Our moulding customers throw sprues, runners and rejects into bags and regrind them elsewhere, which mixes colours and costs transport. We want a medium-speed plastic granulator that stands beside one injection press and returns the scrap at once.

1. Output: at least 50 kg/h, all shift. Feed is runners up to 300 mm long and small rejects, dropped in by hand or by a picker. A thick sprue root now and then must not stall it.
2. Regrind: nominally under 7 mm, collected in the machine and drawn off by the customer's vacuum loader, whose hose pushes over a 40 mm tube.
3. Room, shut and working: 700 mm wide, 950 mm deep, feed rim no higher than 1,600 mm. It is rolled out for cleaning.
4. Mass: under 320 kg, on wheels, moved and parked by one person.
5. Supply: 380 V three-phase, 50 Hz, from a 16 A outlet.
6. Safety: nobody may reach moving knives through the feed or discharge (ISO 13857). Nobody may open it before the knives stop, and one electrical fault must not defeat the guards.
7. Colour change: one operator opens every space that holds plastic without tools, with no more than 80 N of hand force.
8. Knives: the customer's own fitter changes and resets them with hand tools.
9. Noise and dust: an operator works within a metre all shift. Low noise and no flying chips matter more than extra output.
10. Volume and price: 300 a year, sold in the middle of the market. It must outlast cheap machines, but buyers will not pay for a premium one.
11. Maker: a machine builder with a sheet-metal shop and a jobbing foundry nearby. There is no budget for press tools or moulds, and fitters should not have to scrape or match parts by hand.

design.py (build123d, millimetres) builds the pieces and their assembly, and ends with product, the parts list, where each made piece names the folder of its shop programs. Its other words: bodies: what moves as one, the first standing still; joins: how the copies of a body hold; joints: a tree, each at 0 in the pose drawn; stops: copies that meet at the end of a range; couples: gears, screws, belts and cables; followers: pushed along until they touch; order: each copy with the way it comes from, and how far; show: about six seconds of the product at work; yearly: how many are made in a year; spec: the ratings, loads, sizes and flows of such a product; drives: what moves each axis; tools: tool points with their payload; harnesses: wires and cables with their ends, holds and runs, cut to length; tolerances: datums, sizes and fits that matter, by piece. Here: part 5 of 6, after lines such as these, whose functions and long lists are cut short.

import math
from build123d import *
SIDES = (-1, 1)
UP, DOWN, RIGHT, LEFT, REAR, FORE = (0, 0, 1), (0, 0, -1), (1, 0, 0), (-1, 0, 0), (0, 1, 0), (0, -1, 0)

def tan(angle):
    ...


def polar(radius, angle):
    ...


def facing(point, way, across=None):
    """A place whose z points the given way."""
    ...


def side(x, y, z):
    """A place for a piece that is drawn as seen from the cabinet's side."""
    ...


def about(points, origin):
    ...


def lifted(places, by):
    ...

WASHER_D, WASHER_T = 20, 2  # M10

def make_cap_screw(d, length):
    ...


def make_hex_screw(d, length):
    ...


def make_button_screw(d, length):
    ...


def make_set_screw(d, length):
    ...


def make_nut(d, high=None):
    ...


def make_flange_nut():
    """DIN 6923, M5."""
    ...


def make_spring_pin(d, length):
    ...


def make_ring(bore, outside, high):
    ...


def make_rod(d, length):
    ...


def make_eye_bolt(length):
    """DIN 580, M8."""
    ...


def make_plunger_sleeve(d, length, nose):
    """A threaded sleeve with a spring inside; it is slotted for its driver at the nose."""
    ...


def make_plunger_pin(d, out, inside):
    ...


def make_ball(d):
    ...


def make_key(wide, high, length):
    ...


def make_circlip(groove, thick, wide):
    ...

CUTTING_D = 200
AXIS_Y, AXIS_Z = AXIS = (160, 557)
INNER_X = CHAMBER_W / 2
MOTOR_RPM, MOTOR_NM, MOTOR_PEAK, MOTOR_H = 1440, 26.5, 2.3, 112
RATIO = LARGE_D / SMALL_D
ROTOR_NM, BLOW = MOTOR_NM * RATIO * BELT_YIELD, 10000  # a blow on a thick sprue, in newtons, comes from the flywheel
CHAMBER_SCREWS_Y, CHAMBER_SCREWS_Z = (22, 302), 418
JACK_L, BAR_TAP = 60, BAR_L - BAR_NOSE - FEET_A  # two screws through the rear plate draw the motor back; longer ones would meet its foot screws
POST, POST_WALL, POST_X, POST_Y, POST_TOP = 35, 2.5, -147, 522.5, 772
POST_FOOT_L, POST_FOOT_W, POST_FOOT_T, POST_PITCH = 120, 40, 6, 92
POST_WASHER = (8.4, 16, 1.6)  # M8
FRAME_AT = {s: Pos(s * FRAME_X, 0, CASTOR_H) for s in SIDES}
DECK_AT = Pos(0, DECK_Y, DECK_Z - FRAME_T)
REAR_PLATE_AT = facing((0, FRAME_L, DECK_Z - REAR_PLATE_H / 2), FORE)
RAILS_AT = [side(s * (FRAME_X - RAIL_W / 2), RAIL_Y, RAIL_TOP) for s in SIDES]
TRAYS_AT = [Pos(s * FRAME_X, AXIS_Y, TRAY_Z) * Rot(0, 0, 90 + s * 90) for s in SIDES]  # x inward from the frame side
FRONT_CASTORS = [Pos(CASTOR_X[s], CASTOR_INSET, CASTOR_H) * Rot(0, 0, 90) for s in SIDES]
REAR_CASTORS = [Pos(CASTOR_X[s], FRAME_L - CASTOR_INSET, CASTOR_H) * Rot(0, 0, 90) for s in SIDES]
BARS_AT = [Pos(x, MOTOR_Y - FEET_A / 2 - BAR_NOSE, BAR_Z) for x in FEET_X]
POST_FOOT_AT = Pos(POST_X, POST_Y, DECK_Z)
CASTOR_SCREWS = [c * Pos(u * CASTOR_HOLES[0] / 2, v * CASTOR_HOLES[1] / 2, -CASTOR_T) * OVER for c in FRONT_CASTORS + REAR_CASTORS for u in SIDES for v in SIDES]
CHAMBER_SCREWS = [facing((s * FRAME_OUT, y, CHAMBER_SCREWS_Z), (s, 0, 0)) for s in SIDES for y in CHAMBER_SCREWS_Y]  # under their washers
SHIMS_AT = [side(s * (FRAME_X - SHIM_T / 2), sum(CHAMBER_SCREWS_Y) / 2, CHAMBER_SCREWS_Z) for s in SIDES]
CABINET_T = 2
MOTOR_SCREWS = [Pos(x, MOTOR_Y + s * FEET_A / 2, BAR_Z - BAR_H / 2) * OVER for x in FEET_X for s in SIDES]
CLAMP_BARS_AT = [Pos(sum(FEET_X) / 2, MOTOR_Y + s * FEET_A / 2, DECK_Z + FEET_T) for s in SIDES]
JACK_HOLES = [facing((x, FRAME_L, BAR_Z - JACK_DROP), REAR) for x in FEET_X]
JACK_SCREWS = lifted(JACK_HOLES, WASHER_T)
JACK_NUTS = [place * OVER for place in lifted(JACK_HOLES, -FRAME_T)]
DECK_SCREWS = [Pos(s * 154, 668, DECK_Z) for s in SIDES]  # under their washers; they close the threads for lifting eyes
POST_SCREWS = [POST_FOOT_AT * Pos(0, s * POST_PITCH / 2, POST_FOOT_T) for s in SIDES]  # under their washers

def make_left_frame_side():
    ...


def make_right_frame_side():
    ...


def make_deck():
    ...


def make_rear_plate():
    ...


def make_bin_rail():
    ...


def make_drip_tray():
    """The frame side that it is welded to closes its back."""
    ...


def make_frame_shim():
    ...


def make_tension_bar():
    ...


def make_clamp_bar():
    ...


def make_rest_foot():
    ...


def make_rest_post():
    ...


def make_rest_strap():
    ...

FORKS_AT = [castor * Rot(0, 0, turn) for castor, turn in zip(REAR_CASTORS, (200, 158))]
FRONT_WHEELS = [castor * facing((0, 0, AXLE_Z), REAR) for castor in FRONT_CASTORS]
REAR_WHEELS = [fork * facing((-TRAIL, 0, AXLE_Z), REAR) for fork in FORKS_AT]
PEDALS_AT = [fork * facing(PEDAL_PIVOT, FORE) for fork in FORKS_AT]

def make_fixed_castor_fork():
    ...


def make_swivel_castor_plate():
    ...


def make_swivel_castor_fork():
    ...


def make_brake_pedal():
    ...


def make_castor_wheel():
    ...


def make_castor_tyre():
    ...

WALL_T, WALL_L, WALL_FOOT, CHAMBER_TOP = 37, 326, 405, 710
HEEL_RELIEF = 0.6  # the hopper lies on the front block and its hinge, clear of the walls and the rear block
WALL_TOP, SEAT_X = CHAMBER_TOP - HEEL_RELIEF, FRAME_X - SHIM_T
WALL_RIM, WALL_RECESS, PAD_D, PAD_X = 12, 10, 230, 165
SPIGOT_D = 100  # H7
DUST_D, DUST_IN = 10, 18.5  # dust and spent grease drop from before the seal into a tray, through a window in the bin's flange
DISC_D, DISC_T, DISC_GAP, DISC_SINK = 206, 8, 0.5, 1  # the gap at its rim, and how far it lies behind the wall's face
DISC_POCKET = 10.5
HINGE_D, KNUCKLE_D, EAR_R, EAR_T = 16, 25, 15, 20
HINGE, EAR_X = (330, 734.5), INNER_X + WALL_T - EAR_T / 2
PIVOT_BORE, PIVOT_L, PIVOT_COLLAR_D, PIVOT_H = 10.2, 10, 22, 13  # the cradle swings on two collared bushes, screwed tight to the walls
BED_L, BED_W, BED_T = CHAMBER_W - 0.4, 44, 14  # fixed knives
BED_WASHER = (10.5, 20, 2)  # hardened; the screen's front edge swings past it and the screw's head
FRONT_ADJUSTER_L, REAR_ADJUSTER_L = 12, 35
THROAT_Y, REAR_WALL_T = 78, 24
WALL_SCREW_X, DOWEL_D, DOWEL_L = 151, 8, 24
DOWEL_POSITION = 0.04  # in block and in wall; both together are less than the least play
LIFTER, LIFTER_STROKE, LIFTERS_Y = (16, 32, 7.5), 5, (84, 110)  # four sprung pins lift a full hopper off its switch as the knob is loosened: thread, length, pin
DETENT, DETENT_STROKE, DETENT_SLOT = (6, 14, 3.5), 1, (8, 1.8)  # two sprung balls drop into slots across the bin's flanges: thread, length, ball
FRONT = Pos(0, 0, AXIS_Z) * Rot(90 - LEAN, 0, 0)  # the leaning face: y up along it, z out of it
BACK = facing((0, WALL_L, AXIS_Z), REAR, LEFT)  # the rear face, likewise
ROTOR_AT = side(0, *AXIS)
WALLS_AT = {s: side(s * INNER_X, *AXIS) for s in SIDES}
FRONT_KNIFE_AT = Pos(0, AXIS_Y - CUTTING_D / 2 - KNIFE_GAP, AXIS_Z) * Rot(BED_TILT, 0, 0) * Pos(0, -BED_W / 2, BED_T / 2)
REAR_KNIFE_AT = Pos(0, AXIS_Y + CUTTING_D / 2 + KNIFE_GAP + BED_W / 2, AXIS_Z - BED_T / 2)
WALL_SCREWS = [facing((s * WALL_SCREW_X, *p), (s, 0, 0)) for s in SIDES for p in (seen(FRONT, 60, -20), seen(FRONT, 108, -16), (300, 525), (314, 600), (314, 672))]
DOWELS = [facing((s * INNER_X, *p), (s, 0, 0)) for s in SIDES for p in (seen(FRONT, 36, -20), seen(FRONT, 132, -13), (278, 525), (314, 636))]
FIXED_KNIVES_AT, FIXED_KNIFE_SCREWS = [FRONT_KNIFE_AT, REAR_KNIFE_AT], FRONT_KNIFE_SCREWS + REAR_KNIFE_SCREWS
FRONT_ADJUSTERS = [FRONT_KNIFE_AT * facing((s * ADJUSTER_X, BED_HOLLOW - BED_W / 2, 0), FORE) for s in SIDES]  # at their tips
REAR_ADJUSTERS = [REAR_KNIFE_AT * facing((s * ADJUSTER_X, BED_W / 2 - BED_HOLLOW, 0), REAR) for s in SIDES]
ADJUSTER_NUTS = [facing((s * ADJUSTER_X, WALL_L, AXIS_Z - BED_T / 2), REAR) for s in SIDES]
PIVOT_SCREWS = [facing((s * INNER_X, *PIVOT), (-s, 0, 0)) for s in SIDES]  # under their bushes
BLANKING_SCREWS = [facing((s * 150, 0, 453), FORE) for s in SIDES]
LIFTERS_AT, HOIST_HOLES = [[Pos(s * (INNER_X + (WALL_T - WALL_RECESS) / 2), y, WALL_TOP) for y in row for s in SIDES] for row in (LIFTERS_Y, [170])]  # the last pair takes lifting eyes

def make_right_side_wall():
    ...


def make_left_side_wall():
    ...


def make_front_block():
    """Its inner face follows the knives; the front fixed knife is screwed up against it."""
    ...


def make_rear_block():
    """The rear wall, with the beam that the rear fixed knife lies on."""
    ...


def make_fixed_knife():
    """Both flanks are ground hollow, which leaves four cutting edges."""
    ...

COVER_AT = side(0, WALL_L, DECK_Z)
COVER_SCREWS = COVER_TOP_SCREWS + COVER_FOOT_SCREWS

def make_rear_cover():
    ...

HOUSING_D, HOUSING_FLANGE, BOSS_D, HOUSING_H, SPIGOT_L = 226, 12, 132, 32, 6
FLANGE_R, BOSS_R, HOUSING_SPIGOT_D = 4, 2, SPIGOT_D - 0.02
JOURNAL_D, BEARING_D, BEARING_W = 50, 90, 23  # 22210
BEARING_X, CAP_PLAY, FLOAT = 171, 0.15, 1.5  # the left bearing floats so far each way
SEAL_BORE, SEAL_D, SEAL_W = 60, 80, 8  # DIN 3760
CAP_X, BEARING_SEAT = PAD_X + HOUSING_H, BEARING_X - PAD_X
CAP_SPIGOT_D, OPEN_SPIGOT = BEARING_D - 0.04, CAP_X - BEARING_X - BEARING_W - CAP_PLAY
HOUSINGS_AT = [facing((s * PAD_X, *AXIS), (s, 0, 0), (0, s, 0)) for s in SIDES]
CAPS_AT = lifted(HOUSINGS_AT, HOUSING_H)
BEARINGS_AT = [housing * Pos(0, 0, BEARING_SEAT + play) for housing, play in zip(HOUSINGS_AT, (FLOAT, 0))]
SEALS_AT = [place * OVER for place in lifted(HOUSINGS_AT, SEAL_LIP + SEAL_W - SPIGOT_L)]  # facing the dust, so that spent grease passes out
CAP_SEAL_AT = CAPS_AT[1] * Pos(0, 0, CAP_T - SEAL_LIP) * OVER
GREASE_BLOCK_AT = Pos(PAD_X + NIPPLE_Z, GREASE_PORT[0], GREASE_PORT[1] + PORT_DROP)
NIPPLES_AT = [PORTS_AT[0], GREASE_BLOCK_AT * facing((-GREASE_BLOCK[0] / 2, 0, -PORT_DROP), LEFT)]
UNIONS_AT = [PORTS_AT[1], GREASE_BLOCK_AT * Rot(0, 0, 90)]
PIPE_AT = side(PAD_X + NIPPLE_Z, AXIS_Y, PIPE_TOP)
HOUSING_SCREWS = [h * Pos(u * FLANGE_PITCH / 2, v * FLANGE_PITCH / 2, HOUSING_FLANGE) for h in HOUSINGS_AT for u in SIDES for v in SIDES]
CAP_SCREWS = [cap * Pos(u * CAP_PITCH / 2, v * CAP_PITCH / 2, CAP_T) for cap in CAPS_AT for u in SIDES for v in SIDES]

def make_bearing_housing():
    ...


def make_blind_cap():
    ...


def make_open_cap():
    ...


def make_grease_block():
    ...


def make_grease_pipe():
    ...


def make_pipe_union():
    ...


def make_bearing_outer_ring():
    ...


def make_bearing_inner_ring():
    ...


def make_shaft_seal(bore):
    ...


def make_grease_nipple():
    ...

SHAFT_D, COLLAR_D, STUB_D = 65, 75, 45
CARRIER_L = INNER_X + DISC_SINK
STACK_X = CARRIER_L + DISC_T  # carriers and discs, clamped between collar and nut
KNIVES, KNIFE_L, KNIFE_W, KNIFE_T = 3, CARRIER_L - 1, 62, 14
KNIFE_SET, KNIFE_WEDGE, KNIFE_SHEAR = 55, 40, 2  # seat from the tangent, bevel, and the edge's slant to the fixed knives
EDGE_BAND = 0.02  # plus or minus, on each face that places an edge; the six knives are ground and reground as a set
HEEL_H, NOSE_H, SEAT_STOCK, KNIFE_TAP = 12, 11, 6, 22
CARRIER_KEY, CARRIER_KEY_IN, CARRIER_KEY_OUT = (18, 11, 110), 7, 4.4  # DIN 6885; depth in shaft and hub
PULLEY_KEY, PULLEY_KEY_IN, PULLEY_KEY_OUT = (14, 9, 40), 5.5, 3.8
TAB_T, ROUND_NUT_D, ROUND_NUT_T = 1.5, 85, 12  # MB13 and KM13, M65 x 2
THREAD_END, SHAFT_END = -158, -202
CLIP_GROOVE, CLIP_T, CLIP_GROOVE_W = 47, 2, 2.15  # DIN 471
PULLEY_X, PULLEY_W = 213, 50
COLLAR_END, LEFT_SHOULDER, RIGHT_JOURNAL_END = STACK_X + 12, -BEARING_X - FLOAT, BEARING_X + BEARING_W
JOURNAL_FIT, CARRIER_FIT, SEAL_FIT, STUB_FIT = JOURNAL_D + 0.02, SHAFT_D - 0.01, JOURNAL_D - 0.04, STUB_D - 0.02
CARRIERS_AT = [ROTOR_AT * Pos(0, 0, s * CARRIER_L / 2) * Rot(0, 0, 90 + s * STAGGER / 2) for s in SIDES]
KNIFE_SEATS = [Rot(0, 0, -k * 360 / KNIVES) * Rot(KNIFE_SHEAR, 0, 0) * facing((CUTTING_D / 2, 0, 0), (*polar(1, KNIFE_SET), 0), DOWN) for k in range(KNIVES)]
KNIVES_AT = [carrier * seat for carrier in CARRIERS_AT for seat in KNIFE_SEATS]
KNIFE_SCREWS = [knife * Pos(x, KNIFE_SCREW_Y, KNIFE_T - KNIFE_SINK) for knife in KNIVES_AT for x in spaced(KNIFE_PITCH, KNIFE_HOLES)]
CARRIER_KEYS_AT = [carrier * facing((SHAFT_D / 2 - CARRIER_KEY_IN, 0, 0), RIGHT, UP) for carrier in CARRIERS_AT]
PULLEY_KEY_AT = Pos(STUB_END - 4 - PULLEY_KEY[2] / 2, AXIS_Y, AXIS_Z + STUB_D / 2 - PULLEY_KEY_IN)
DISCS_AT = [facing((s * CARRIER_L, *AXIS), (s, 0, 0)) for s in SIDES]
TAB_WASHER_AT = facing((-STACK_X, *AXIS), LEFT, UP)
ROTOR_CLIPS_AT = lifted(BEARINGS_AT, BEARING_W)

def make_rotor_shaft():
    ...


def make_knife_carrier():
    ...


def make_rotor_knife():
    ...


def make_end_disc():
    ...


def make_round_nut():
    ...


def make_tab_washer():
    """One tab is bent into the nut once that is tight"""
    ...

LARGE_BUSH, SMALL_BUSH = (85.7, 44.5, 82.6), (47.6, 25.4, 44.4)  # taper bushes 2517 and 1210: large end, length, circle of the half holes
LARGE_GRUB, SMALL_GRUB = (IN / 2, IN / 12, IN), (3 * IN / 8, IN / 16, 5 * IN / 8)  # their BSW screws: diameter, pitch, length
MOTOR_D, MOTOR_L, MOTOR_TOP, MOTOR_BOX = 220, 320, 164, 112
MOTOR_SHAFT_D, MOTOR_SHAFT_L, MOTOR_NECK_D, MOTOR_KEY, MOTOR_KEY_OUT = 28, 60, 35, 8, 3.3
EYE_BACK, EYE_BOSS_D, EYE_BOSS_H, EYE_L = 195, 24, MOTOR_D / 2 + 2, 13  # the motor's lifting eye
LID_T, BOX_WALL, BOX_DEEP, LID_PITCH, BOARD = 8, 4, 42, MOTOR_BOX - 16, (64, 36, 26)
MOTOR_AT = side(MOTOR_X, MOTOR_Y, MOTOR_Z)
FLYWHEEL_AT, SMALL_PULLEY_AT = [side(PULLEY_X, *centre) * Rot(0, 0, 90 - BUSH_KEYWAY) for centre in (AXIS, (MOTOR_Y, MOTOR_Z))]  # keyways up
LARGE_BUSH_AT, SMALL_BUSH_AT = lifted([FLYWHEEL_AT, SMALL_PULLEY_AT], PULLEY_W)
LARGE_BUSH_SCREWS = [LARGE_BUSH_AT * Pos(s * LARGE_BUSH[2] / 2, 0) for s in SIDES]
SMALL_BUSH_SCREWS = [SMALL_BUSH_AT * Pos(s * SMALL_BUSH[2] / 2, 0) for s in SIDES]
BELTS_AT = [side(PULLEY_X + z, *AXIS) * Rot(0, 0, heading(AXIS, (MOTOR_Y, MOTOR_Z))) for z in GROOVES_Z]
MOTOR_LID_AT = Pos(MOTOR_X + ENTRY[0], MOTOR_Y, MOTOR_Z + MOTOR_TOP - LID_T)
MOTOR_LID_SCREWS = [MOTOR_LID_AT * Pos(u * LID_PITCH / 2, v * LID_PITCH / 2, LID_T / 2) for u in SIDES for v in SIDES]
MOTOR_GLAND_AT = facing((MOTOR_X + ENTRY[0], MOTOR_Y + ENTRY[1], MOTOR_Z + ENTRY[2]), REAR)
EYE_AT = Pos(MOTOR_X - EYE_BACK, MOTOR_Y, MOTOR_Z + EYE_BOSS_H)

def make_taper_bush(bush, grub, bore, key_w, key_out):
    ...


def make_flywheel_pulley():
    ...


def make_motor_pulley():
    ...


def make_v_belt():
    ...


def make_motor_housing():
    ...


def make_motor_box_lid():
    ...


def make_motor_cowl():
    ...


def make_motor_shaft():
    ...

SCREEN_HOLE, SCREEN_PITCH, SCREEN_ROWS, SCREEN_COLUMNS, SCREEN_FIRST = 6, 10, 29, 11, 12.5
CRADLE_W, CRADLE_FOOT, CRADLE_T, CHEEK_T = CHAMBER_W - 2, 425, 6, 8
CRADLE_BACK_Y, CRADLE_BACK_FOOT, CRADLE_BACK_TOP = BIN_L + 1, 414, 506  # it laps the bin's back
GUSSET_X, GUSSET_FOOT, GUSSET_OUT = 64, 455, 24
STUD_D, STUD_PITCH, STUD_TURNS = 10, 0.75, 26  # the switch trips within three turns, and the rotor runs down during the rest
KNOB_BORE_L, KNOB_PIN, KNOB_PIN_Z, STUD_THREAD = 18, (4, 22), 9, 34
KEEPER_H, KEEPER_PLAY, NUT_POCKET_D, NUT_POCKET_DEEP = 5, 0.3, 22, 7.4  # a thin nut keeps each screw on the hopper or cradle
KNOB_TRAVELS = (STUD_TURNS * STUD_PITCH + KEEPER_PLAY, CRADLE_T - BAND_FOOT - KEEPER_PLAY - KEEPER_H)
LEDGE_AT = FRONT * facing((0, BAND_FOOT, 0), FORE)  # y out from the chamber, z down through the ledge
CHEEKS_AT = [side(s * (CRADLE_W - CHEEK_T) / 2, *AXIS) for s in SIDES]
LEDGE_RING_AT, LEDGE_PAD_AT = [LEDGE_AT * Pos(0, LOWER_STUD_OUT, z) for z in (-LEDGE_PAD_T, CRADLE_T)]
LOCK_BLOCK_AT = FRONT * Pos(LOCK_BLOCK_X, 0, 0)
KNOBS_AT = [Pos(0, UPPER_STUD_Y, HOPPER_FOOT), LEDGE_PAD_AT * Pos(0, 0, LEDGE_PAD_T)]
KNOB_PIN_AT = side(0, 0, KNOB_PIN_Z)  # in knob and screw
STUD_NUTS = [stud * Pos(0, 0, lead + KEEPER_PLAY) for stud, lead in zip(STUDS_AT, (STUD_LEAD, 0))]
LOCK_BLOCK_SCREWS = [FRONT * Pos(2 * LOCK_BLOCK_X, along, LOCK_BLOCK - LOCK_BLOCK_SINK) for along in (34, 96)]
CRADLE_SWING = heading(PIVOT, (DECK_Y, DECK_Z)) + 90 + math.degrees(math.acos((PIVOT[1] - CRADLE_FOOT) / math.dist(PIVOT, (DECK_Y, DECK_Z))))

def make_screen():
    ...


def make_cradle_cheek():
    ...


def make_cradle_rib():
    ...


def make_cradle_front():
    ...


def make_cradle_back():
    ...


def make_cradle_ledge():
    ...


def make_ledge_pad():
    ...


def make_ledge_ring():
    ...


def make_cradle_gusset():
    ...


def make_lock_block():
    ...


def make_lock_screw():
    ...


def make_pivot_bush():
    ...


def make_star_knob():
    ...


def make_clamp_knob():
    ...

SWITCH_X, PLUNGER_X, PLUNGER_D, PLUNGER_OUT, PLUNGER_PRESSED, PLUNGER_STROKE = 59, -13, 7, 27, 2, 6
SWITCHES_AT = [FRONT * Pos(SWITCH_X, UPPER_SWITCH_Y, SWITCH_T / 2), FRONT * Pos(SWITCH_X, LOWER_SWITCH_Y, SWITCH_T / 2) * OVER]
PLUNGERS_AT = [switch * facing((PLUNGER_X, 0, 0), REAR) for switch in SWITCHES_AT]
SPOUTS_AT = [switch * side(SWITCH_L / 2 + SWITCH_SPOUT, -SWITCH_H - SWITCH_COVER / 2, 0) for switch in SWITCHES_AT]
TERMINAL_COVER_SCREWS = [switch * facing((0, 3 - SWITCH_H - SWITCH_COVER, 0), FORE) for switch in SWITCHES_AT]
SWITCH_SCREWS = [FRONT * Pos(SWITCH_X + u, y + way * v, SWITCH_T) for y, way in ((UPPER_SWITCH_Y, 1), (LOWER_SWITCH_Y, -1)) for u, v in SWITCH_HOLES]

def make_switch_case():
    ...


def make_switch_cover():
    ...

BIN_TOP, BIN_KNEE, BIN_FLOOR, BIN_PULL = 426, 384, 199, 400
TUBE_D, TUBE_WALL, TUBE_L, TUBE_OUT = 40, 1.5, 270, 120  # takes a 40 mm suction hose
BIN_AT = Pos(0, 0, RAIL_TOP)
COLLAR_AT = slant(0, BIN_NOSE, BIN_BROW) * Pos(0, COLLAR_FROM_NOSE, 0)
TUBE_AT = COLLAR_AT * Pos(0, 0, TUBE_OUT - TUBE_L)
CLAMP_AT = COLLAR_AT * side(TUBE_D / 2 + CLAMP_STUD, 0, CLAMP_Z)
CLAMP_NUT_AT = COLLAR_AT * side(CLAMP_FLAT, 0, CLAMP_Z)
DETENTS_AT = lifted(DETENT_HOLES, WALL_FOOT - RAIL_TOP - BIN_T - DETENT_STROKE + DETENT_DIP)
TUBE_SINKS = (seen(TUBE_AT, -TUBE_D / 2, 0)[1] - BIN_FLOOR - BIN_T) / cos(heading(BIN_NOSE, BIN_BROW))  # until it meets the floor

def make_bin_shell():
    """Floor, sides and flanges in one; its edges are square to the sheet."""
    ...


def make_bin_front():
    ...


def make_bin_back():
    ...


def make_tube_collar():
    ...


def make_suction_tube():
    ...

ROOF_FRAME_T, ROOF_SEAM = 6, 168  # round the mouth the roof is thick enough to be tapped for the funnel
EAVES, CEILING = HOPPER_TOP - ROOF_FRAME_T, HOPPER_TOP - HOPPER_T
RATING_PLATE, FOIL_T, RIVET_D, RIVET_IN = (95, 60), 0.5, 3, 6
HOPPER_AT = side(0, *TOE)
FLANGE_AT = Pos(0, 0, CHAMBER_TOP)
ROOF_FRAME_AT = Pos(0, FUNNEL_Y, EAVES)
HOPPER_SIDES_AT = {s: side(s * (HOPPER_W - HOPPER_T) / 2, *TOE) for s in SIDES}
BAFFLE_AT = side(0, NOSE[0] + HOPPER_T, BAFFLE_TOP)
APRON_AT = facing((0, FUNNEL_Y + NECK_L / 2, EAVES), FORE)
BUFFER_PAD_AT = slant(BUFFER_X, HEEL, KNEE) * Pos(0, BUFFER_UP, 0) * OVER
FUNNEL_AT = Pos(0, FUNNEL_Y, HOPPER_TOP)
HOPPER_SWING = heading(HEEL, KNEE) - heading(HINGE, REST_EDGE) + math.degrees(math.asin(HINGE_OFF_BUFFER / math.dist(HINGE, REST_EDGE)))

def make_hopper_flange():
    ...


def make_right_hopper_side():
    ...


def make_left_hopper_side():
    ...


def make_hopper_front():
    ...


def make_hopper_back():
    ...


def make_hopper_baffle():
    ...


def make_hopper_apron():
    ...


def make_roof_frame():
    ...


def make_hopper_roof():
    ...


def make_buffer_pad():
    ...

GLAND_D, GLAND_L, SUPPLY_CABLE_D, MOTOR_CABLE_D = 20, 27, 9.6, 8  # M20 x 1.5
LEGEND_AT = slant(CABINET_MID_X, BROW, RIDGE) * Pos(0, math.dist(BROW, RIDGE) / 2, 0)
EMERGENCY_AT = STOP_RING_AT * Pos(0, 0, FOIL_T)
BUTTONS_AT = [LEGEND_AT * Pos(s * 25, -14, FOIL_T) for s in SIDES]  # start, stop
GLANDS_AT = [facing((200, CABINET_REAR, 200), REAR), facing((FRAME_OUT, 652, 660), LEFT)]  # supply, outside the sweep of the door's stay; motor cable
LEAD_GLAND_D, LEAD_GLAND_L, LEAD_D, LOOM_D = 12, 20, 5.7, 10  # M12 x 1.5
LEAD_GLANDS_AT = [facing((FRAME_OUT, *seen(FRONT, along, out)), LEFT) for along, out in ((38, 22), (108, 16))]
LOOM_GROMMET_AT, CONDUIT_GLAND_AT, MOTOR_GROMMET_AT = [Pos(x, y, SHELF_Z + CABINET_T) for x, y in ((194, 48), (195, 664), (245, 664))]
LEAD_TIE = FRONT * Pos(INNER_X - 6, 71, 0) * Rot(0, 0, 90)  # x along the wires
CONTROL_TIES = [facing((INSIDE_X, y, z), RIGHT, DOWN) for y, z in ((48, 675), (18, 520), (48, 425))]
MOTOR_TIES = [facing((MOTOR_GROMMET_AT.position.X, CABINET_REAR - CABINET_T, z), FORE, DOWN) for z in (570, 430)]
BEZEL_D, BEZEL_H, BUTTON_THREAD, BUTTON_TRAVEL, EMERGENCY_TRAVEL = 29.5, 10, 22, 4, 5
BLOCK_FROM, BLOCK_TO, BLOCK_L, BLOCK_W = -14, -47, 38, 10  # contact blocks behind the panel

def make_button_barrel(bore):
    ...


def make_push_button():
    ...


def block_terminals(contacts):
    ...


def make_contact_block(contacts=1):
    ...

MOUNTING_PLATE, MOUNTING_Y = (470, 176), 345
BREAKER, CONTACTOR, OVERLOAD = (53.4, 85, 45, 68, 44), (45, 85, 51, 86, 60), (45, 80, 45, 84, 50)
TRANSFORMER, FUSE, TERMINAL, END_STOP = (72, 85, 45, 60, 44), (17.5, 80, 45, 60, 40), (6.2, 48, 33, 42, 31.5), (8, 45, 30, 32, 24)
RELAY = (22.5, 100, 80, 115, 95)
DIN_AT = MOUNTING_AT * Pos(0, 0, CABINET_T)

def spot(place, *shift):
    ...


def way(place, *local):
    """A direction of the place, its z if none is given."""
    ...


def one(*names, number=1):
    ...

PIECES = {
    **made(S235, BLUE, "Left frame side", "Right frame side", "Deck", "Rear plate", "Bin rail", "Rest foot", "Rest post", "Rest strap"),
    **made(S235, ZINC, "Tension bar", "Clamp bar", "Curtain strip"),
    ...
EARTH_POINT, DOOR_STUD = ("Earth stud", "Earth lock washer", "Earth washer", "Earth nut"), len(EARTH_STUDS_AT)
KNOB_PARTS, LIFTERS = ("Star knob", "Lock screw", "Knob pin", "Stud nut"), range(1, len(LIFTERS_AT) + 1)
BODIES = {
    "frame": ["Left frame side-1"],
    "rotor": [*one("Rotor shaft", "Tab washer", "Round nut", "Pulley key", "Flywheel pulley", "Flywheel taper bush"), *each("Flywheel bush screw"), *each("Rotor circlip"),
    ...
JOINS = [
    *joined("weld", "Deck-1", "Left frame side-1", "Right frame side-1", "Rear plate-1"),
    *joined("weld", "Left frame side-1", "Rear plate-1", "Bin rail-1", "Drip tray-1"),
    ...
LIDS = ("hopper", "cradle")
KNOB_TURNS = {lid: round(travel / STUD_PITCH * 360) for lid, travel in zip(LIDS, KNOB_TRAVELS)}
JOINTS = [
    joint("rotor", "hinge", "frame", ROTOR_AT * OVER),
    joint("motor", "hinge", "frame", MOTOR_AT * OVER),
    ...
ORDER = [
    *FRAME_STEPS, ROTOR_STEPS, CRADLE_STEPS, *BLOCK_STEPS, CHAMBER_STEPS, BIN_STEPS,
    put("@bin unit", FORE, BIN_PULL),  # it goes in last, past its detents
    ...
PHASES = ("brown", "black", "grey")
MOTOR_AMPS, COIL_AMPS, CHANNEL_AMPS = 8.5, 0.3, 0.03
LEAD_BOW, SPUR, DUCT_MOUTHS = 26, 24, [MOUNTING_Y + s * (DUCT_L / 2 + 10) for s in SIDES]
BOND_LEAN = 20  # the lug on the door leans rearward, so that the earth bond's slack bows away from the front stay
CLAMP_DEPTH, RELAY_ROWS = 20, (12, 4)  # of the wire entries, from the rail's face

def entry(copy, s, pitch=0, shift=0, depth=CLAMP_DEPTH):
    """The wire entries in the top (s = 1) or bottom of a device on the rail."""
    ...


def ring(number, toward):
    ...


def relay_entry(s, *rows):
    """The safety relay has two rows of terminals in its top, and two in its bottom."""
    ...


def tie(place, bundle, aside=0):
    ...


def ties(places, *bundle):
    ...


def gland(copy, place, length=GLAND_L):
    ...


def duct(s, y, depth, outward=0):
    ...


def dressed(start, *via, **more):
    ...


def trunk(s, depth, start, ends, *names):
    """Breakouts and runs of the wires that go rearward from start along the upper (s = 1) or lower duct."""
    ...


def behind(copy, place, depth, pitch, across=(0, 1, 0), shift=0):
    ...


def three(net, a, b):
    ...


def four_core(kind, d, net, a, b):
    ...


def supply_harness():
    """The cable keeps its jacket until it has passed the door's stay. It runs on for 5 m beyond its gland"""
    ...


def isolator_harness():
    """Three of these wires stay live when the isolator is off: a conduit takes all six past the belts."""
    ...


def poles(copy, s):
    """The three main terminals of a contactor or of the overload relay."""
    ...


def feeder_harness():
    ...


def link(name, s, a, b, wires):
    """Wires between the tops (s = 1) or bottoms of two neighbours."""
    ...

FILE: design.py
def motor_harness():
    ends = {"motor": {"on": "Motor housing-1", "by": "screw", "at": spot(MOTOR_GLAND_AT, 0, 0, -MOTOR_BOX / 2), "out": REAR, "row": RIGHT, "pitch": BOARD[0] / 4},
            "strip": {"by": "strip", "at": spot(MOTOR_GROMMET_AT, 0, 0, -18), "along": DOWN}, "overload": poles("Overload relay-1", 1), "pe": ring(2, REAR)}
    return {"name": "Motor", "ends": ends,
            "holds": {"box": gland("Motor cable gland-2", MOTOR_GLAND_AT), "wall": gland("Motor cable gland-1", GLANDS_AT[1]), **ties(MOTOR_TIES, MOTOR_CABLE_D)},
            "runs": [["motor", 76, "box", 105, "wall", 150, "t1", 140, "t2", 90, spot(MOTOR_GROMMET_AT), "strip"], ["strip", 130, "pe"],
                     dressed("strip", spot(MOTOR_GROMMET_AT, 0, 0, -45), duct(1, DUCT_MOUTHS[1], 33, 5), duct(1, ends["overload"]["at"][1] + SPUR, 33, 5), "overload")],
            "cables": [four_core("4x1.5 cable", MOTOR_CABLE_D, "M{}", "motor", "strip")],
            "wires": [*[[f"M{k}", f"strip.{k}", f"overload.{k}", f"1.5 mm2 {colour}", MOTOR_AMPS] for k, colour in enumerate(PHASES, 1)], ["PE", "strip.4", "pe.1", "1.5 mm2 green-yellow"]]}


def control_harness():
    ends = {"pe": ring(3, REAR), "start": behind("Start contact-1", BUTTONS_AT[0], BLOCK_TO, BLOCK_L - 12), "stop": behind("Stop contact-1", BUTTONS_AT[1], BLOCK_TO, BLOCK_L - 12),
            "emergency": {**behind("Emergency stop contact-1", EMERGENCY_AT, BLOCK_TO, 0), "pins": {pin: spot(EMERGENCY_AT, *at) for pin, at in zip(("11", "12", "21", "22"), block_terminals(2))}},
            "x": entry("Terminal-4", -1, TERMINAL[0], TERMINAL[0] / 2), "secondary": entry("Control transformer-1", -1, TRANSFORMER[0] / 4),
            "relay low": relay_entry(-1, ("S11", "S12", "A2"), ("S21", "S22", "14")), "relay high": relay_entry(1, ("13", "A1", "23"), ("S33", "S34", "24")),
            **{f"fuse {name}": entry("Fuse holder-1", s) for s, name in zip(SIDES, ("in", "out"))},
            **{f"overload {name}": entry("Overload relay-1", s, shift=-3 * OVERLOAD[0] / 8, depth=8) for s, name in zip(SIDES, ("in", "out"))},
            **{f"{job} {name}": entry(f"Contactor-{k}", s, 6, -0.3 * CONTACTOR[0], 8) for k, job in enumerate(("run", "guard"), 1) for s, name in zip(SIDES, ("low", "high"))}}  # coil, NC, NO
    upper, upper_runs = trunk(1, 10, ["fork"], ends, "relay high", "fuse out", "overload out", "run high", "guard high")
    lower, lower_runs = trunk(-1, 10, ["at pe", duct(-1, DUCT_MOUTHS[0], 10)], ends, "x", "relay low", "fuse in", "secondary", "overload in", "run low", "guard low")
    holds = {**ties(CONTROL_TIES, LOOM_D), **upper, **lower, "panel": {"at": spot(LEGEND_AT, -42, 0, -70), "along": LEFT},
             "fork": {"at": duct(1, 85, 10), "along": REAR}, "at pe": {"at": spot(DIN_AT, DUCT_MOUTHS[0] - MOUNTING_Y, -45, 10), "along": DOWN}}
    channels = [(f"S{k}{step}", a, b) for k, hopper, cradle in ((1, 8, 4), (2, 6, 2)) for step, a, b in (
        ("A", f"relay low.S{k}1", f"x.{hopper}"), ("B", f"x.{hopper - 1}", f"emergency.{k}1"), ("C", f"emergency.{k}2", f"x.{cradle}"), ("D", f"x.{cradle - 1}", f"relay low.S{k}2"))]
    feedback = [("F1", "relay high.S33", "run high.2"), ("F2", "run low.2", "guard low.2"), ("F3", "guard high.2", "relay high.S34")]
    coils = [("24V", "secondary.1", "fuse in.1"), ("C1", "fuse out.1", "relay high.A1"), ("C1", "fuse out.1", "relay high.13"),
             ("C2", "relay high.24", "guard high.1"), ("C3", "relay low.14", "overload in.1"), ("C4", "overload out.1", "stop.1"), ("C5", "stop.2", "start.1"), ("C5", "start.1", "run low.3"),
             ("C6", "start.2", "run high.3"), ("C6", "start.2", "run high.1"), ("0V", "guard low.1", "run low.1"), ("0V", "run low.1", "secondary.2"), ("0V", "relay low.A2", "secondary.2")]
    return {"name": "Control", "ends": ends, "holds": holds,
            "runs": [*[dressed(button, "panel") for button in ("emergency", "start", "stop")], *[dressed(a, b, cover="sleeve") for a, b in (("panel", "t1"), ("t1", "t2"), ("t2", "t3"))],
                     dressed("t3", spot(LOOM_GROMMET_AT, -4, 0, 25), spot(LOOM_GROMMET_AT, -4, 0, -30), "fork", cover="sleeve"), dressed("fork", "at pe"), dressed("at pe", "pe"), *upper_runs, *lower_runs],
            "wires": [*[[*wire, "0.75 mm2 600 V red", COIL_AMPS] for wire in coils], *[[*wire, "0.75 mm2 600 V blue", CHANNEL_AMPS] for wire in channels + feedback],
                      ["0V>PE", "relay low.A2", "pe.1", "0.75 mm2 green-yellow"]]}

def interlock_harness(name, k, terminal, out, back):
    """The leads meet under one tie, cross into the cabinet, and are tied on either side of the control wires."""
    x, aside, depth = entry(terminal, 1, TERMINAL[0], TERMINAL[0] / 2), SIDES[k] * LEAD_D / 2, CLAMP_DEPTH + k * (LEAD_D + 1)
    beside_loom = SIDES[k] * (LOOM_D + LEAD_D) / 2
    nets = [f"S{channel}{step}" for channel in (2, 1) for step in (back, out)]
    return {"name": name, "ends": {"x": x, "switch": {"on": f"Switch cover-{k + 1}", "by": "lead", "at": spot(SPOUTS_AT[k]), "out": RIGHT}},
            "holds": {"cross": tie(LEAD_TIE, LEAD_D, -aside), "gland": gland(f"Lead gland-{k + 1}", LEAD_GLANDS_AT[k], LEAD_GLAND_L),
                      **ties(CONTROL_TIES[1:], LEAD_D, beside_loom)},
            "runs": [dressed("switch", "cross"), dressed("cross", "gland"),
                     dressed("gland", spot(LEAD_GLANDS_AT[k], 0, 0, -LEAD_BOW), spot(CONTROL_TIES[1], -36 - 36 * k, 2 * beside_loom, LEAD_BOW - CABINET_T), "t1"), dressed("t1", "t2"),
                     dressed("t2", spot(LOOM_GROMMET_AT, 4, aside, 25), spot(LOOM_GROMMET_AT, 4, aside, -30), duct(1, DUCT_MOUTHS[0], depth), duct(1, x["at"][1] - SPUR, depth), "x")],
            "cables": [{"kind": "4x0.5 cable", "d": LEAD_D, "from": "switch", "to": "x",
                        "cores": [[net, f"{pin}", f"{pin}", colour, CHANNEL_AMPS] for pin, (net, colour) in enumerate(zip(nets, ("black", "white", "blue", "brown")), 1)]}]}


HARNESSES = [
    *[{**harness, "after": "Guard screw-1"} for harness in (
        supply_harness(), isolator_harness(), feeder_harness(), motor_harness(), control_harness(),
        interlock_harness("Hopper interlock", 0, "Terminal-6", "A", "B"), interlock_harness("Cradle interlock", 1, "Terminal-2", "C", "D"),
        link("Contactor link", 1, poles("Contactor-2", 1), poles("Contactor-1", 1), three("3L{}", "a", "b")),
        link("Starter link", -1, poles("Contactor-1", -1), poles("Overload relay-1", -1), three("4L{}", "a", "b")),
        link("Relay link", 1, *[entry("Safety relay-1", 1, shift=s * RELAY[0] / 3, depth=RELAY_ROWS[0]) for s in SIDES], [["C1", "a.1", "b.1", "0.75 mm2 600 V red", COIL_AMPS]]),  # 13 to 23
        link("Transformer link", 1, entry("Fuse holder-2", 1, FUSE[0], FUSE[0] / 2), entry("Control transformer-1", 1, TRANSFORMER[0] / 4),
             [[f"5L{k}", f"a.{k}", f"b.{k}", "0.75 mm2 600 V black", 0.1] for k in (1, 2)]))],
    {"name": "Door bond", "ends": {"cabinet": ring(DOOR_STUD - 1, UP), "door": ring(DOOR_STUD, (0, *polar(1, BOND_LEAN - 90)))},
     "runs": [["cabinet", 255, "door"]], "wires": [["PE", "cabinet.1", "door.1", "2.5 mm2 flex green-yellow"]], "after": "Guard screw-1"},
]


def dowelled(at, depth, belongs):
    """The dowel holes of the piece that lies there, each with its position."""
    return [{"at": spot(at.inverse() * dowel, 0, 0, depth), "size": "H7", "position": DOWEL_POSITION} for dowel in DOWELS if belongs(dowel.position)]


def fits(size, *places, ra=0.8):
    return [{"at": [0, 0, z], "d": d, "size": size, "ra": ra} for d, z in places]


def placed(band, *points):
    return [{"at": list(point), "place": band} for point in points]


def held(datums, *features):
    return {"general": "ISO 2768-mK", "datums": [list(point) for point in datums], "features": [feature for row in features for feature in row]}


STACK_BAND, SEAT_BAND = 0.05, 0.1  # plus or minus: faces that place the rotor along its axis, and those that meet frame and hopper
TOLERANCES = {
    **{name: held([(0, CUTTING_D / 2 + 20, 0), (0, SPIGOT_D / 2, s * DUST_IN)],
                  [{"at": [0, 0, s * DUST_IN], "d": SPIGOT_D, "size": "H7"}, {"at": [*about([HINGE], AXIS)[0], s * (EAR_X - INNER_X + EAR_T / 4)], "position": 2 * SEAT_BAND}],
                  fits("H10", (DISC_D + 2 * DISC_GAP, s * DISC_POCKET / 2), ra=3.2), dowelled(WALLS_AT[s], DOWEL_L / 4, lambda place: s * place.X > 0),
                  placed(STACK_BAND, (0, PAD_D / 3, s * (PAD_X - INNER_X))),
                  placed(SEAT_BAND, (0, PAD_D / 3, s * DISC_POCKET), (PAD_D / 3, CHAMBER_SCREWS_Z - AXIS_Z, s * (SEAT_X - INNER_X)), (PAD_D / 3, WALL_TOP - AXIS_Z, s * DISC_POCKET)))
       for s, name in zip(SIDES, ("Left side wall", "Right side wall"))},
    "Front block": held([(INNER_X, 80, -10)], dowelled(FRONT, -DOWEL_L / 4, lambda place: place.Y < AXIS_Y), placed(SEAT_BAND, (-INNER_X, 80, -10), spot(FRONT.inverse(), 0, THROAT_Y - 4, CHAMBER_TOP))),
    "Rear block": held([(INNER_X, 20, -10)], dowelled(BACK, -DOWEL_L / 4, lambda place: place.Y > AXIS_Y), placed(SEAT_BAND, (-INNER_X, 20, -10), (0, WALL_TOP - AXIS_Z, -REAR_WALL_T / 2))),
    "Fixed knife": held([(BED_L / 2, 0, 0)], placed(SEAT_BAND, (-BED_L / 2, 0, 0))),
    "Bearing housing": held([(0, PAD_D / 3, 0), (0, HOUSING_SPIGOT_D / 2, -SPIGOT_L / 2)], fits("h6", (HOUSING_SPIGOT_D, -SPIGOT_L / 2)),
                            fits("H7", (BEARING_D, HOUSING_H - BEARING_W / 4)), fits("H8", (SEAL_D, 0)), placed(STACK_BAND, (0, BEARING_D / 2 - 2, BEARING_SEAT), (0, BOSS_D / 2 - 5, HOUSING_H))),
    "Open cap": held([(0, BOSS_D / 2 - 5, 0), (0, CAP_SPIGOT_D / 2, -OPEN_SPIGOT / 2)], fits("h8", (CAP_SPIGOT_D, -OPEN_SPIGOT / 2), ra=1.6), fits("H8", (SEAL_D, SEAL_W / 2), ra=1.6),
                     placed(STACK_BAND / 2, (0, BEARING_D / 2 - 2, -OPEN_SPIGOT))),
    "Rotor shaft": held([(0, JOURNAL_D / 2 + 2, BEARING_X)], fits("h5", *[(JOURNAL_FIT, s * (BEARING_X + BEARING_W / 2)) for s in SIDES]), fits("h6", (CARRIER_FIT, 0)), fits("h8", (STUB_FIT, PULLEY_X + 2)),
                        fits("h11", (SEAL_BORE, (THREAD_END + LEFT_SHOULDER) / 2), (SEAL_BORE, (COLLAR_END + BEARING_X) / 2), (SEAL_FIT, CAP_X + SEAL_W / 2), ra=0.4),  # DIN 3760
                        placed(STACK_BAND, (0, SHAFT_D / 2 + 2, STACK_X)), placed(SEAT_BAND, (0, JOURNAL_D / 2 + 2, LEFT_SHOULDER))),
    "Knife carrier": held([(0, SHAFT_D / 2 + 5, CARRIER_L / 2), (0, SHAFT_D / 2, 0)], fits("H7", (SHAFT_D, 0)), placed(STACK_BAND, (0, SHAFT_D / 2 + 5, -CARRIER_L / 2)),
                          placed(EDGE_BAND, *[spot(seat, 0, *point) for seat in KNIFE_SEATS for point in ((KNIFE_W - 10, 0), (KNIFE_W, SEAT_STOCK / 2))])),
    "Rotor knife": held([(0, KNIFE_W / 3, 0), (0, KNIFE_W, KNIFE_T / 2)], placed(EDGE_BAND / 2, (0, KNIFE_T / 2 / tan(KNIFE_WEDGE), KNIFE_T / 2))),
    "End disc": held([(0, DISC_D / 3, 0), (0, SHAFT_D / 2, DISC_T / 2)], fits("H8", (SHAFT_D, DISC_T / 2), ra=1.6), fits("h9", (DISC_D, DISC_T / 2), ra=3.2), placed(STACK_BAND, (0, DISC_D / 3, DISC_T))),
}

product = {
    "name": "medium speed plastic granulator",
    "yearly": 300,
    "pieces": PIECES,
    "bodies": BODIES,
    "joins": JOINS,
    "joints": JOINTS,
    "stops": [
        {"joint": "hopper", "at": 0, "between": ["Hopper flange-1", "Front block-1"]},
        {"joint": "hopper", "at": round(HOPPER_SWING, 2), "between": ["Buffer-1", "Rest strap-1"]},
        {"joint": "cradle", "at": 0, "between": ["Cradle ledge-1", "Front block-1"]},
        {"joint": "cradle", "at": round(CRADLE_SWING, 2), "between": ["Cradle cheek-1", "Deck-1"]},
        {"joint": "hopper knob.slide", "at": KNOB_TRAVELS[0], "between": ["Stud nut-1", "Hopper flange-1"]},
        {"joint": "cradle knob.slide", "at": KNOB_TRAVELS[1], "between": ["Stud nut-2", "Ledge pad-1"]},
        {"joint": "bin", "at": 0, "between": ["Bin shell-1", "Bin rail-1"]},
        {"joint": "tube", "at": -round(TUBE_SINKS, 2), "between": ["Suction tube-1", "Bin shell-1"]},
        *[{"joint": "door", "at": 90, "between": one("Door stay", "Catch brace", number=k)} for k in (1, 2)],
    ],
    "couples": [
        {"follows": "motor", "drive": "rotor", "between": ["Motor pulley-1", "Flywheel pulley-1"], "belt": "V belt-2"},  # the motor drives the rotor, by all three belts
        *[{"follows": f"{lid} knob.slide", "drive": f"{lid} knob.turn", "ratio": STUD_PITCH / 360, "between": ["Lock block-1", f"Lock screw-{k}"]} for k, lid in enumerate(LIDS, 1)],
    ],
    "followers": [
        {"joint": "hopper switch", "between": ["Switch plunger-1", "Hopper flange-1"], "toward": 1},
        {"joint": "cradle switch", "between": ["Switch plunger-2", "Cradle ledge-1"], "toward": 1},
        *[{"joint": f"lift pin {k}", "between": [f"Lift pin-{k}", "Hopper flange-1"], "toward": 1} for k in LIFTERS],
        *[{"joint": f"detent {k}", "between": [f"Detent ball-{k}", "Bin shell-1"], "toward": 1} for k in (1, 2)],
    ],
    "drives": [{"joint": "rotor", "by": ["Motor housing-1", "Motor shaft-1"], "rated": round(ROTOR_NM), "peak": round(MOTOR_PEAK * ROTOR_NM), "speed": round(6 * MOTOR_RPM / RATIO), "brake": False}],
    "tools": [{"on": "Rotor knife-1", "at": spot(KNIVES_AT[0]), "payload_kg": 2}],  # the charge of sprues tumbles loose on the rotor
    "harnesses": HARNESSES,
    "tolerances": TOLERANCES,
    "order": ORDER,
    "show": [
        {"move": {"start": BUTTON_TRAVEL}, "seconds": 0.2},
        {"move": {"start": 0, "rotor": 720}, "seconds": 0.6, "steady": True},
        {"move": {"stop": BUTTON_TRAVEL, "isolator": 90}, "seconds": 0.3},
        {"move": {"stop": 0, "bin": BIN_PULL, "lock 1": 90, "lock 2": 90, "hopper knob.turn": KNOB_TURNS["hopper"], "cradle knob.turn": KNOB_TURNS["cradle"]}, "seconds": 1.1},
        {"move": {"hopper": round(HOPPER_SWING, 2), "cradle": round(CRADLE_SWING, 2), "door": 90}, "seconds": 1.8},
        {"move": {"rotor": 540}, "seconds": 2, "steady": True},
    ],
    "spec": {
        "size": [594, 857, 1594],
        "grams": 264000,
        "volts": 380,
        "watts": 4000,
        "flows": [{"of": "air", "bar": 0, "bore": SCREEN_HOLE - 1,  # the loader draws it down the funnel, with the regrind
                   "in": spot(FUNNEL_AT), "out": spot(TUBE_AT, 0, 0, TUBE_L - 5)}],
        "loads": [{"joint": "rotor", "newton_metres": round(MOTOR_PEAK * ROTOR_NM)}, {"on": "Fixed knife-2", "newtons": BLOW, "way": DOWN, "at": spot(REAR_KNIFE_AT, 0, -BED_W / 2, BED_T / 2)},
                  {"on": "Fixed knife-1", "newtons": BLOW, "way": UP, "at": spot(FRONT_KNIFE_AT, 0, BED_W / 2, -BED_T / 2)}],
        "mates": [["Deck-1", "IEC 112M base"], ["Flywheel pulley-1", "taper hub 2517"], ["Motor pulley-1", "taper hub 1210"],
                  ["Cabinet band-1", "22 hole", spot(EMERGENCY_AT, 0, 0, -2 * FOIL_T), way(LEGEND_AT)]],
    },
}

if __name__ == "__main__":
    washer, nut, flange_nut = make_ring(10.5, WASHER_D, WASHER_T), make_nut(10), make_flange_nut()
    wheel, tyre = make_castor_wheel(), make_castor_tyre()
    barrel, button, contact = make_button_barrel(24), make_push_button(), make_contact_block()

    def at(places, piece):
        return [place * piece for place in places]

    assembly = Compound(children=[
        FRAME_AT[-1] * make_left_frame_side(),  # Left frame side-1
        FRAME_AT[1] * make_right_frame_side(),  # Right frame side-1
        DECK_AT * make_deck(),  # Deck-1
        REAR_PLATE_AT * make_rear_plate(),  # Rear plate-1
        *at(RAILS_AT, make_bin_rail()),  # Bin rail
        *at(TRAYS_AT, make_drip_tray()),  # Drip tray
        POST_FOOT_AT * make_rest_foot(),  # Rest foot-1
        POST_FOOT_AT * Pos(0, 0, POST_FOOT_T) * make_rest_post(),  # Rest post-1
        Pos(POST_X - POST / 2, POST_Y, POST_TOP) * make_rest_strap(),  # Rest strap-1
        *at(POST_SCREWS, make_ring(*POST_WASHER)),  # Post washer
        *at(lifted(POST_SCREWS, POST_WASHER[2]), make_cap_screw(8, 16)),  # Post screw
        *at(DECK_SCREWS, washer),  # Deck washer
        *at(lifted(DECK_SCREWS, WASHER_T), make_cap_screw(10, 16)),  # Deck screw
        *at(FRONT_CASTORS, make_fixed_castor_fork()),  # Fixed castor fork
        *at(FRONT_WHEELS, wheel),  # Front wheel
        *at(FRONT_WHEELS, tyre),  # Front tyre
        *at(REAR_CASTORS, make_swivel_castor_plate()),  # Swivel castor plate
        *at(FORKS_AT, make_swivel_castor_fork()),  # Swivel castor fork
        *at(PEDALS_AT, make_brake_pedal()),  # Brake pedal
        *at(REAR_WHEELS, wheel),  # Rear wheel
        *at(REAR_WHEELS, tyre),  # Rear tyre
        *at(CASTOR_SCREWS, make_hex_screw(8, 12)),  # Castor screw
        WALLS_AT[-1] * make_left_side_wall(),  # Left side wall-1
        WALLS_AT[1] * make_right_side_wall(),  # Right side wall-1
        FRONT * make_front_block(),  # Front block-1
        BACK * make_rear_block(),  # Rear block-1
        *at(lifted(DOWELS, -DOWEL_L / 2), make_rod(DOWEL_D, DOWEL_L)),  # Dowel
        *at(WALL_SCREWS, make_cap_screw(10, 35)),  # Wall screw
        *at(BLANKING_SCREWS, make_set_screw(6, 8)),  # Blanking screw
        *at(SHIMS_AT, make_frame_shim()),  # Frame shim
        *at(CHAMBER_SCREWS, washer),  # Chamber washer
        *at(lifted(CHAMBER_SCREWS, WASHER_T), make_cap_screw(10, 30)),  # Chamber screw
        *at(FIXED_KNIVES_AT, make_fixed_knife()),  # Fixed knife
        *at(FIXED_KNIFE_SCREWS, make_ring(*BED_WASHER)),  # Knife washer
        *at(lifted(FIXED_KNIFE_SCREWS, BED_WASHER[2]), make_cap_screw(10, 40)),  # Fixed knife screw
        *at(lifted(FRONT_ADJUSTERS, FRONT_ADJUSTER_L), make_set_screw(8, FRONT_ADJUSTER_L)),  # Front adjuster
        *at(lifted(REAR_ADJUSTERS, REAR_ADJUSTER_L), make_set_screw(8, REAR_ADJUSTER_L)),  # Rear adjuster
        *at(ADJUSTER_NUTS, make_nut(8)),  # Adjuster nut
        COVER_AT * make_rear_cover(),  # Rear cover-1
        *at(COVER_SCREWS, make_cap_screw(6, 12)),  # Cover screw
        *at(HOUSINGS_AT, make_bearing_housing()),  # Bearing housing
        *at(HOUSING_SCREWS, make_cap_screw(10, 30)),  # Housing screw
        *at(NIPPLES_AT, make_grease_nipple()),  # Grease nipple
        *at(UNIONS_AT, make_pipe_union()),  # Pipe union
        PIPE_AT * make_grease_pipe(),  # Grease pipe-1
        GREASE_BLOCK_AT * make_grease_block(),  # Grease block-1
        *at(SEALS_AT, make_shaft_seal(SEAL_BORE)),  # Shaft seal
        CAP_SEAL_AT * make_shaft_seal(JOURNAL_D),  # Cap seal-1
        *at(BEARINGS_AT, make_bearing_outer_ring()),  # Bearing outer ring
        *at(BEARINGS_AT, make_bearing_inner_ring()),  # Bearing inner ring
        CAPS_AT[0] * make_blind_cap(),  # Blind cap-1
        CAPS_AT[1] * make_open_cap(),  # Open cap-1
        *at(CAP_SCREWS, make_cap_screw(8, 25)),  # Cap screw
        ROTOR_AT * make_rotor_shaft(),  # Rotor shaft-1
        *at(CARRIER_KEYS_AT, make_key(*CARRIER_KEY)),  # Carrier key
        *at(CARRIERS_AT, make_knife_carrier()),  # Knife carrier
        *at(KNIVES_AT, make_rotor_knife()),  # Rotor knife
        *at(KNIFE_SCREWS, make_cap_screw(10, 25)),  # Rotor knife screw
        *at(DISCS_AT, make_end_disc()),  # End disc
        TAB_WASHER_AT * make_tab_washer(),  # Tab washer-1
        TAB_WASHER_AT * Pos(0, 0, TAB_T) * make_round_nut(),  # Round nut-1
        *at(ROTOR_CLIPS_AT, make_circlip(CLIP_GROOVE, CLIP_T, 5)),  # Rotor circlip
        PULLEY_KEY_AT * make_key(*PULLEY_KEY),  # Pulley key-1
        FLYWHEEL_AT * make_flywheel_pulley(),  # Flywheel pulley-1
        LARGE_BUSH_AT * make_taper_bush(LARGE_BUSH, LARGE_GRUB, STUB_FIT, PULLEY_KEY[0], PULLEY_KEY_OUT),  # Flywheel taper bush-1
        *at(LARGE_BUSH_SCREWS, make_set_screw(*LARGE_GRUB[::2])),  # Flywheel bush screw
        MOTOR_AT * make_motor_housing(),  # Motor housing-1
        EYE_AT * make_eye_bolt(EYE_L),  # Eye bolt-1
        MOTOR_LID_AT * make_motor_box_lid(),  # Motor box lid-1
        *at(MOTOR_LID_SCREWS, make_cap_screw(5, 16)),  # Motor lid screw
        MOTOR_AT * Pos(0, 0, -MOTOR_L) * make_motor_cowl(),  # Motor cowl-1
        MOTOR_AT * make_motor_shaft(),  # Motor shaft-1
        SMALL_PULLEY_AT * make_motor_pulley(),  # Motor pulley-1
        SMALL_BUSH_AT * make_taper_bush(SMALL_BUSH, SMALL_GRUB, MOTOR_SHAFT_D, MOTOR_KEY, MOTOR_KEY_OUT),  # Motor taper bush-1
        *at(SMALL_BUSH_SCREWS, make_set_screw(*SMALL_GRUB[::2])),  # Motor bush screw
        *at(BELTS_AT, make_v_belt()),  # V belt
        *at(BARS_AT, make_tension_bar()),  # Tension bar
        *at(MOTOR_SCREWS, make_hex_screw(10, 70)),  # Motor screw
        *at(CLAMP_BARS_AT, make_clamp_bar()),  # Clamp bar
        *at(JACK_NUTS, nut),  # Jack nut
        *at(JACK_HOLES, washer),  # Jack washer
        *at(JACK_SCREWS, make_hex_screw(10, JACK_L)),  # Jack screw
        ROTOR_AT * make_screen(),  # Screen-1
        *at(CHEEKS_AT, make_cradle_cheek()),  # Cradle cheek
        ROTOR_AT * make_cradle_rib(),  # Cradle rib-1
        facing((0, CRADLE_T, CRADLE_FOOT), FORE) * make_cradle_front(),  # Cradle front-1
        facing((0, CRADLE_BACK_Y + CRADLE_T, CRADLE_BACK_FOOT), FORE) * make_cradle_back(),  # Cradle back-1
        LEDGE_AT * make_cradle_ledge(),  # Cradle ledge-1
        LEDGE_PAD_AT * make_ledge_pad(),  # Ledge pad-1
        LEDGE_RING_AT * make_ledge_ring(),  # Ledge ring-1
        *at([side(s * GUSSET_X, 0, GUSSET_FOOT) for s in SIDES], make_cradle_gusset()),  # Cradle gusset
        *at(PIVOT_SCREWS, make_pivot_bush()),  # Pivot bush
        *at(lifted(PIVOT_SCREWS, PIVOT_H), make_hex_screw(10, 35)),  # Pivot screw
        LOCK_BLOCK_AT * make_lock_block(),  # Lock block-1
        *at(LOCK_BLOCK_SCREWS, make_cap_screw(8, 45)),  # Lock block screw
        *at(STUD_NUTS, make_nut(STUD_D, KEEPER_H)),  # Stud nut
        *at(KNOBS_AT, make_star_knob()),  # Star knob
        *at(KNOBS_AT, make_lock_screw()),  # Lock screw
        *at([knob * KNOB_PIN_AT for knob in KNOBS_AT], make_spring_pin(*KNOB_PIN)),  # Knob pin
        *at(LIFTERS_AT, make_plunger_sleeve(*LIFTER)),  # Lift plunger
        *at(LIFTERS_AT, make_plunger_pin(LIFTER[2], HEEL_RELIEF, 14)),  # Lift pin
        *at(DETENTS_AT, make_plunger_sleeve(*DETENT)),  # Bin detent
        *at(lifted(DETENTS_AT, DETENT_STROKE), make_ball(DETENT[2])),  # Detent ball

        *at(SWITCHES_AT, make_switch_case()),  # Interlock switch
        *at(SWITCHES_AT, make_switch_cover()),  # Switch cover
        *at(TERMINAL_COVER_SCREWS, make_button_screw(4, 16)),  # Switch cover screw
        *at(PLUNGERS_AT, make_plunger_pin(PLUNGER_D, PLUNGER_OUT, 8)),  # Switch plunger
        *at(SWITCH_SCREWS, make_cap_screw(4, 30)),  # Switch screw
        BIN_AT * make_bin_shell(),  # Bin shell-1
        BIN_AT * make_bin_front(),  # Bin front-1
        BIN_AT * make_bin_back(),  # Bin back-1
        COLLAR_AT * make_tube_collar(),  # Tube collar-1
        CLAMP_NUT_AT * make_nut(6),  # Clamp nut-1
        TUBE_AT * make_suction_tube(),  # Suction tube-1
        CLAMP_AT * make_clamp_knob(),  # Clamp knob-1
        FLANGE_AT * make_hopper_flange(),  # Hopper flange-1
        HOPPER_SIDES_AT[-1] * make_left_hopper_side(),  # Left hopper side-1
        HOPPER_SIDES_AT[1] * make_right_hopper_side(),  # Right hopper side-1
        HOPPER_AT * make_hopper_front(),  # Hopper front-1
        HOPPER_AT * make_hopper_back(),  # Hopper back-1
        BAFFLE_AT * make_hopper_baffle(),  # Hopper baffle-1
        APRON_AT * make_hopper_apron(),  # Hopper apron-1
        ROOF_FRAME_AT * make_roof_frame(),  # Roof frame-1
        Pos(0, ROOF_SEAM, CEILING) * make_hopper_roof(),  # Hopper roof-1
        BUFFER_PAD_AT * make_buffer_pad(),  # Buffer pad-1
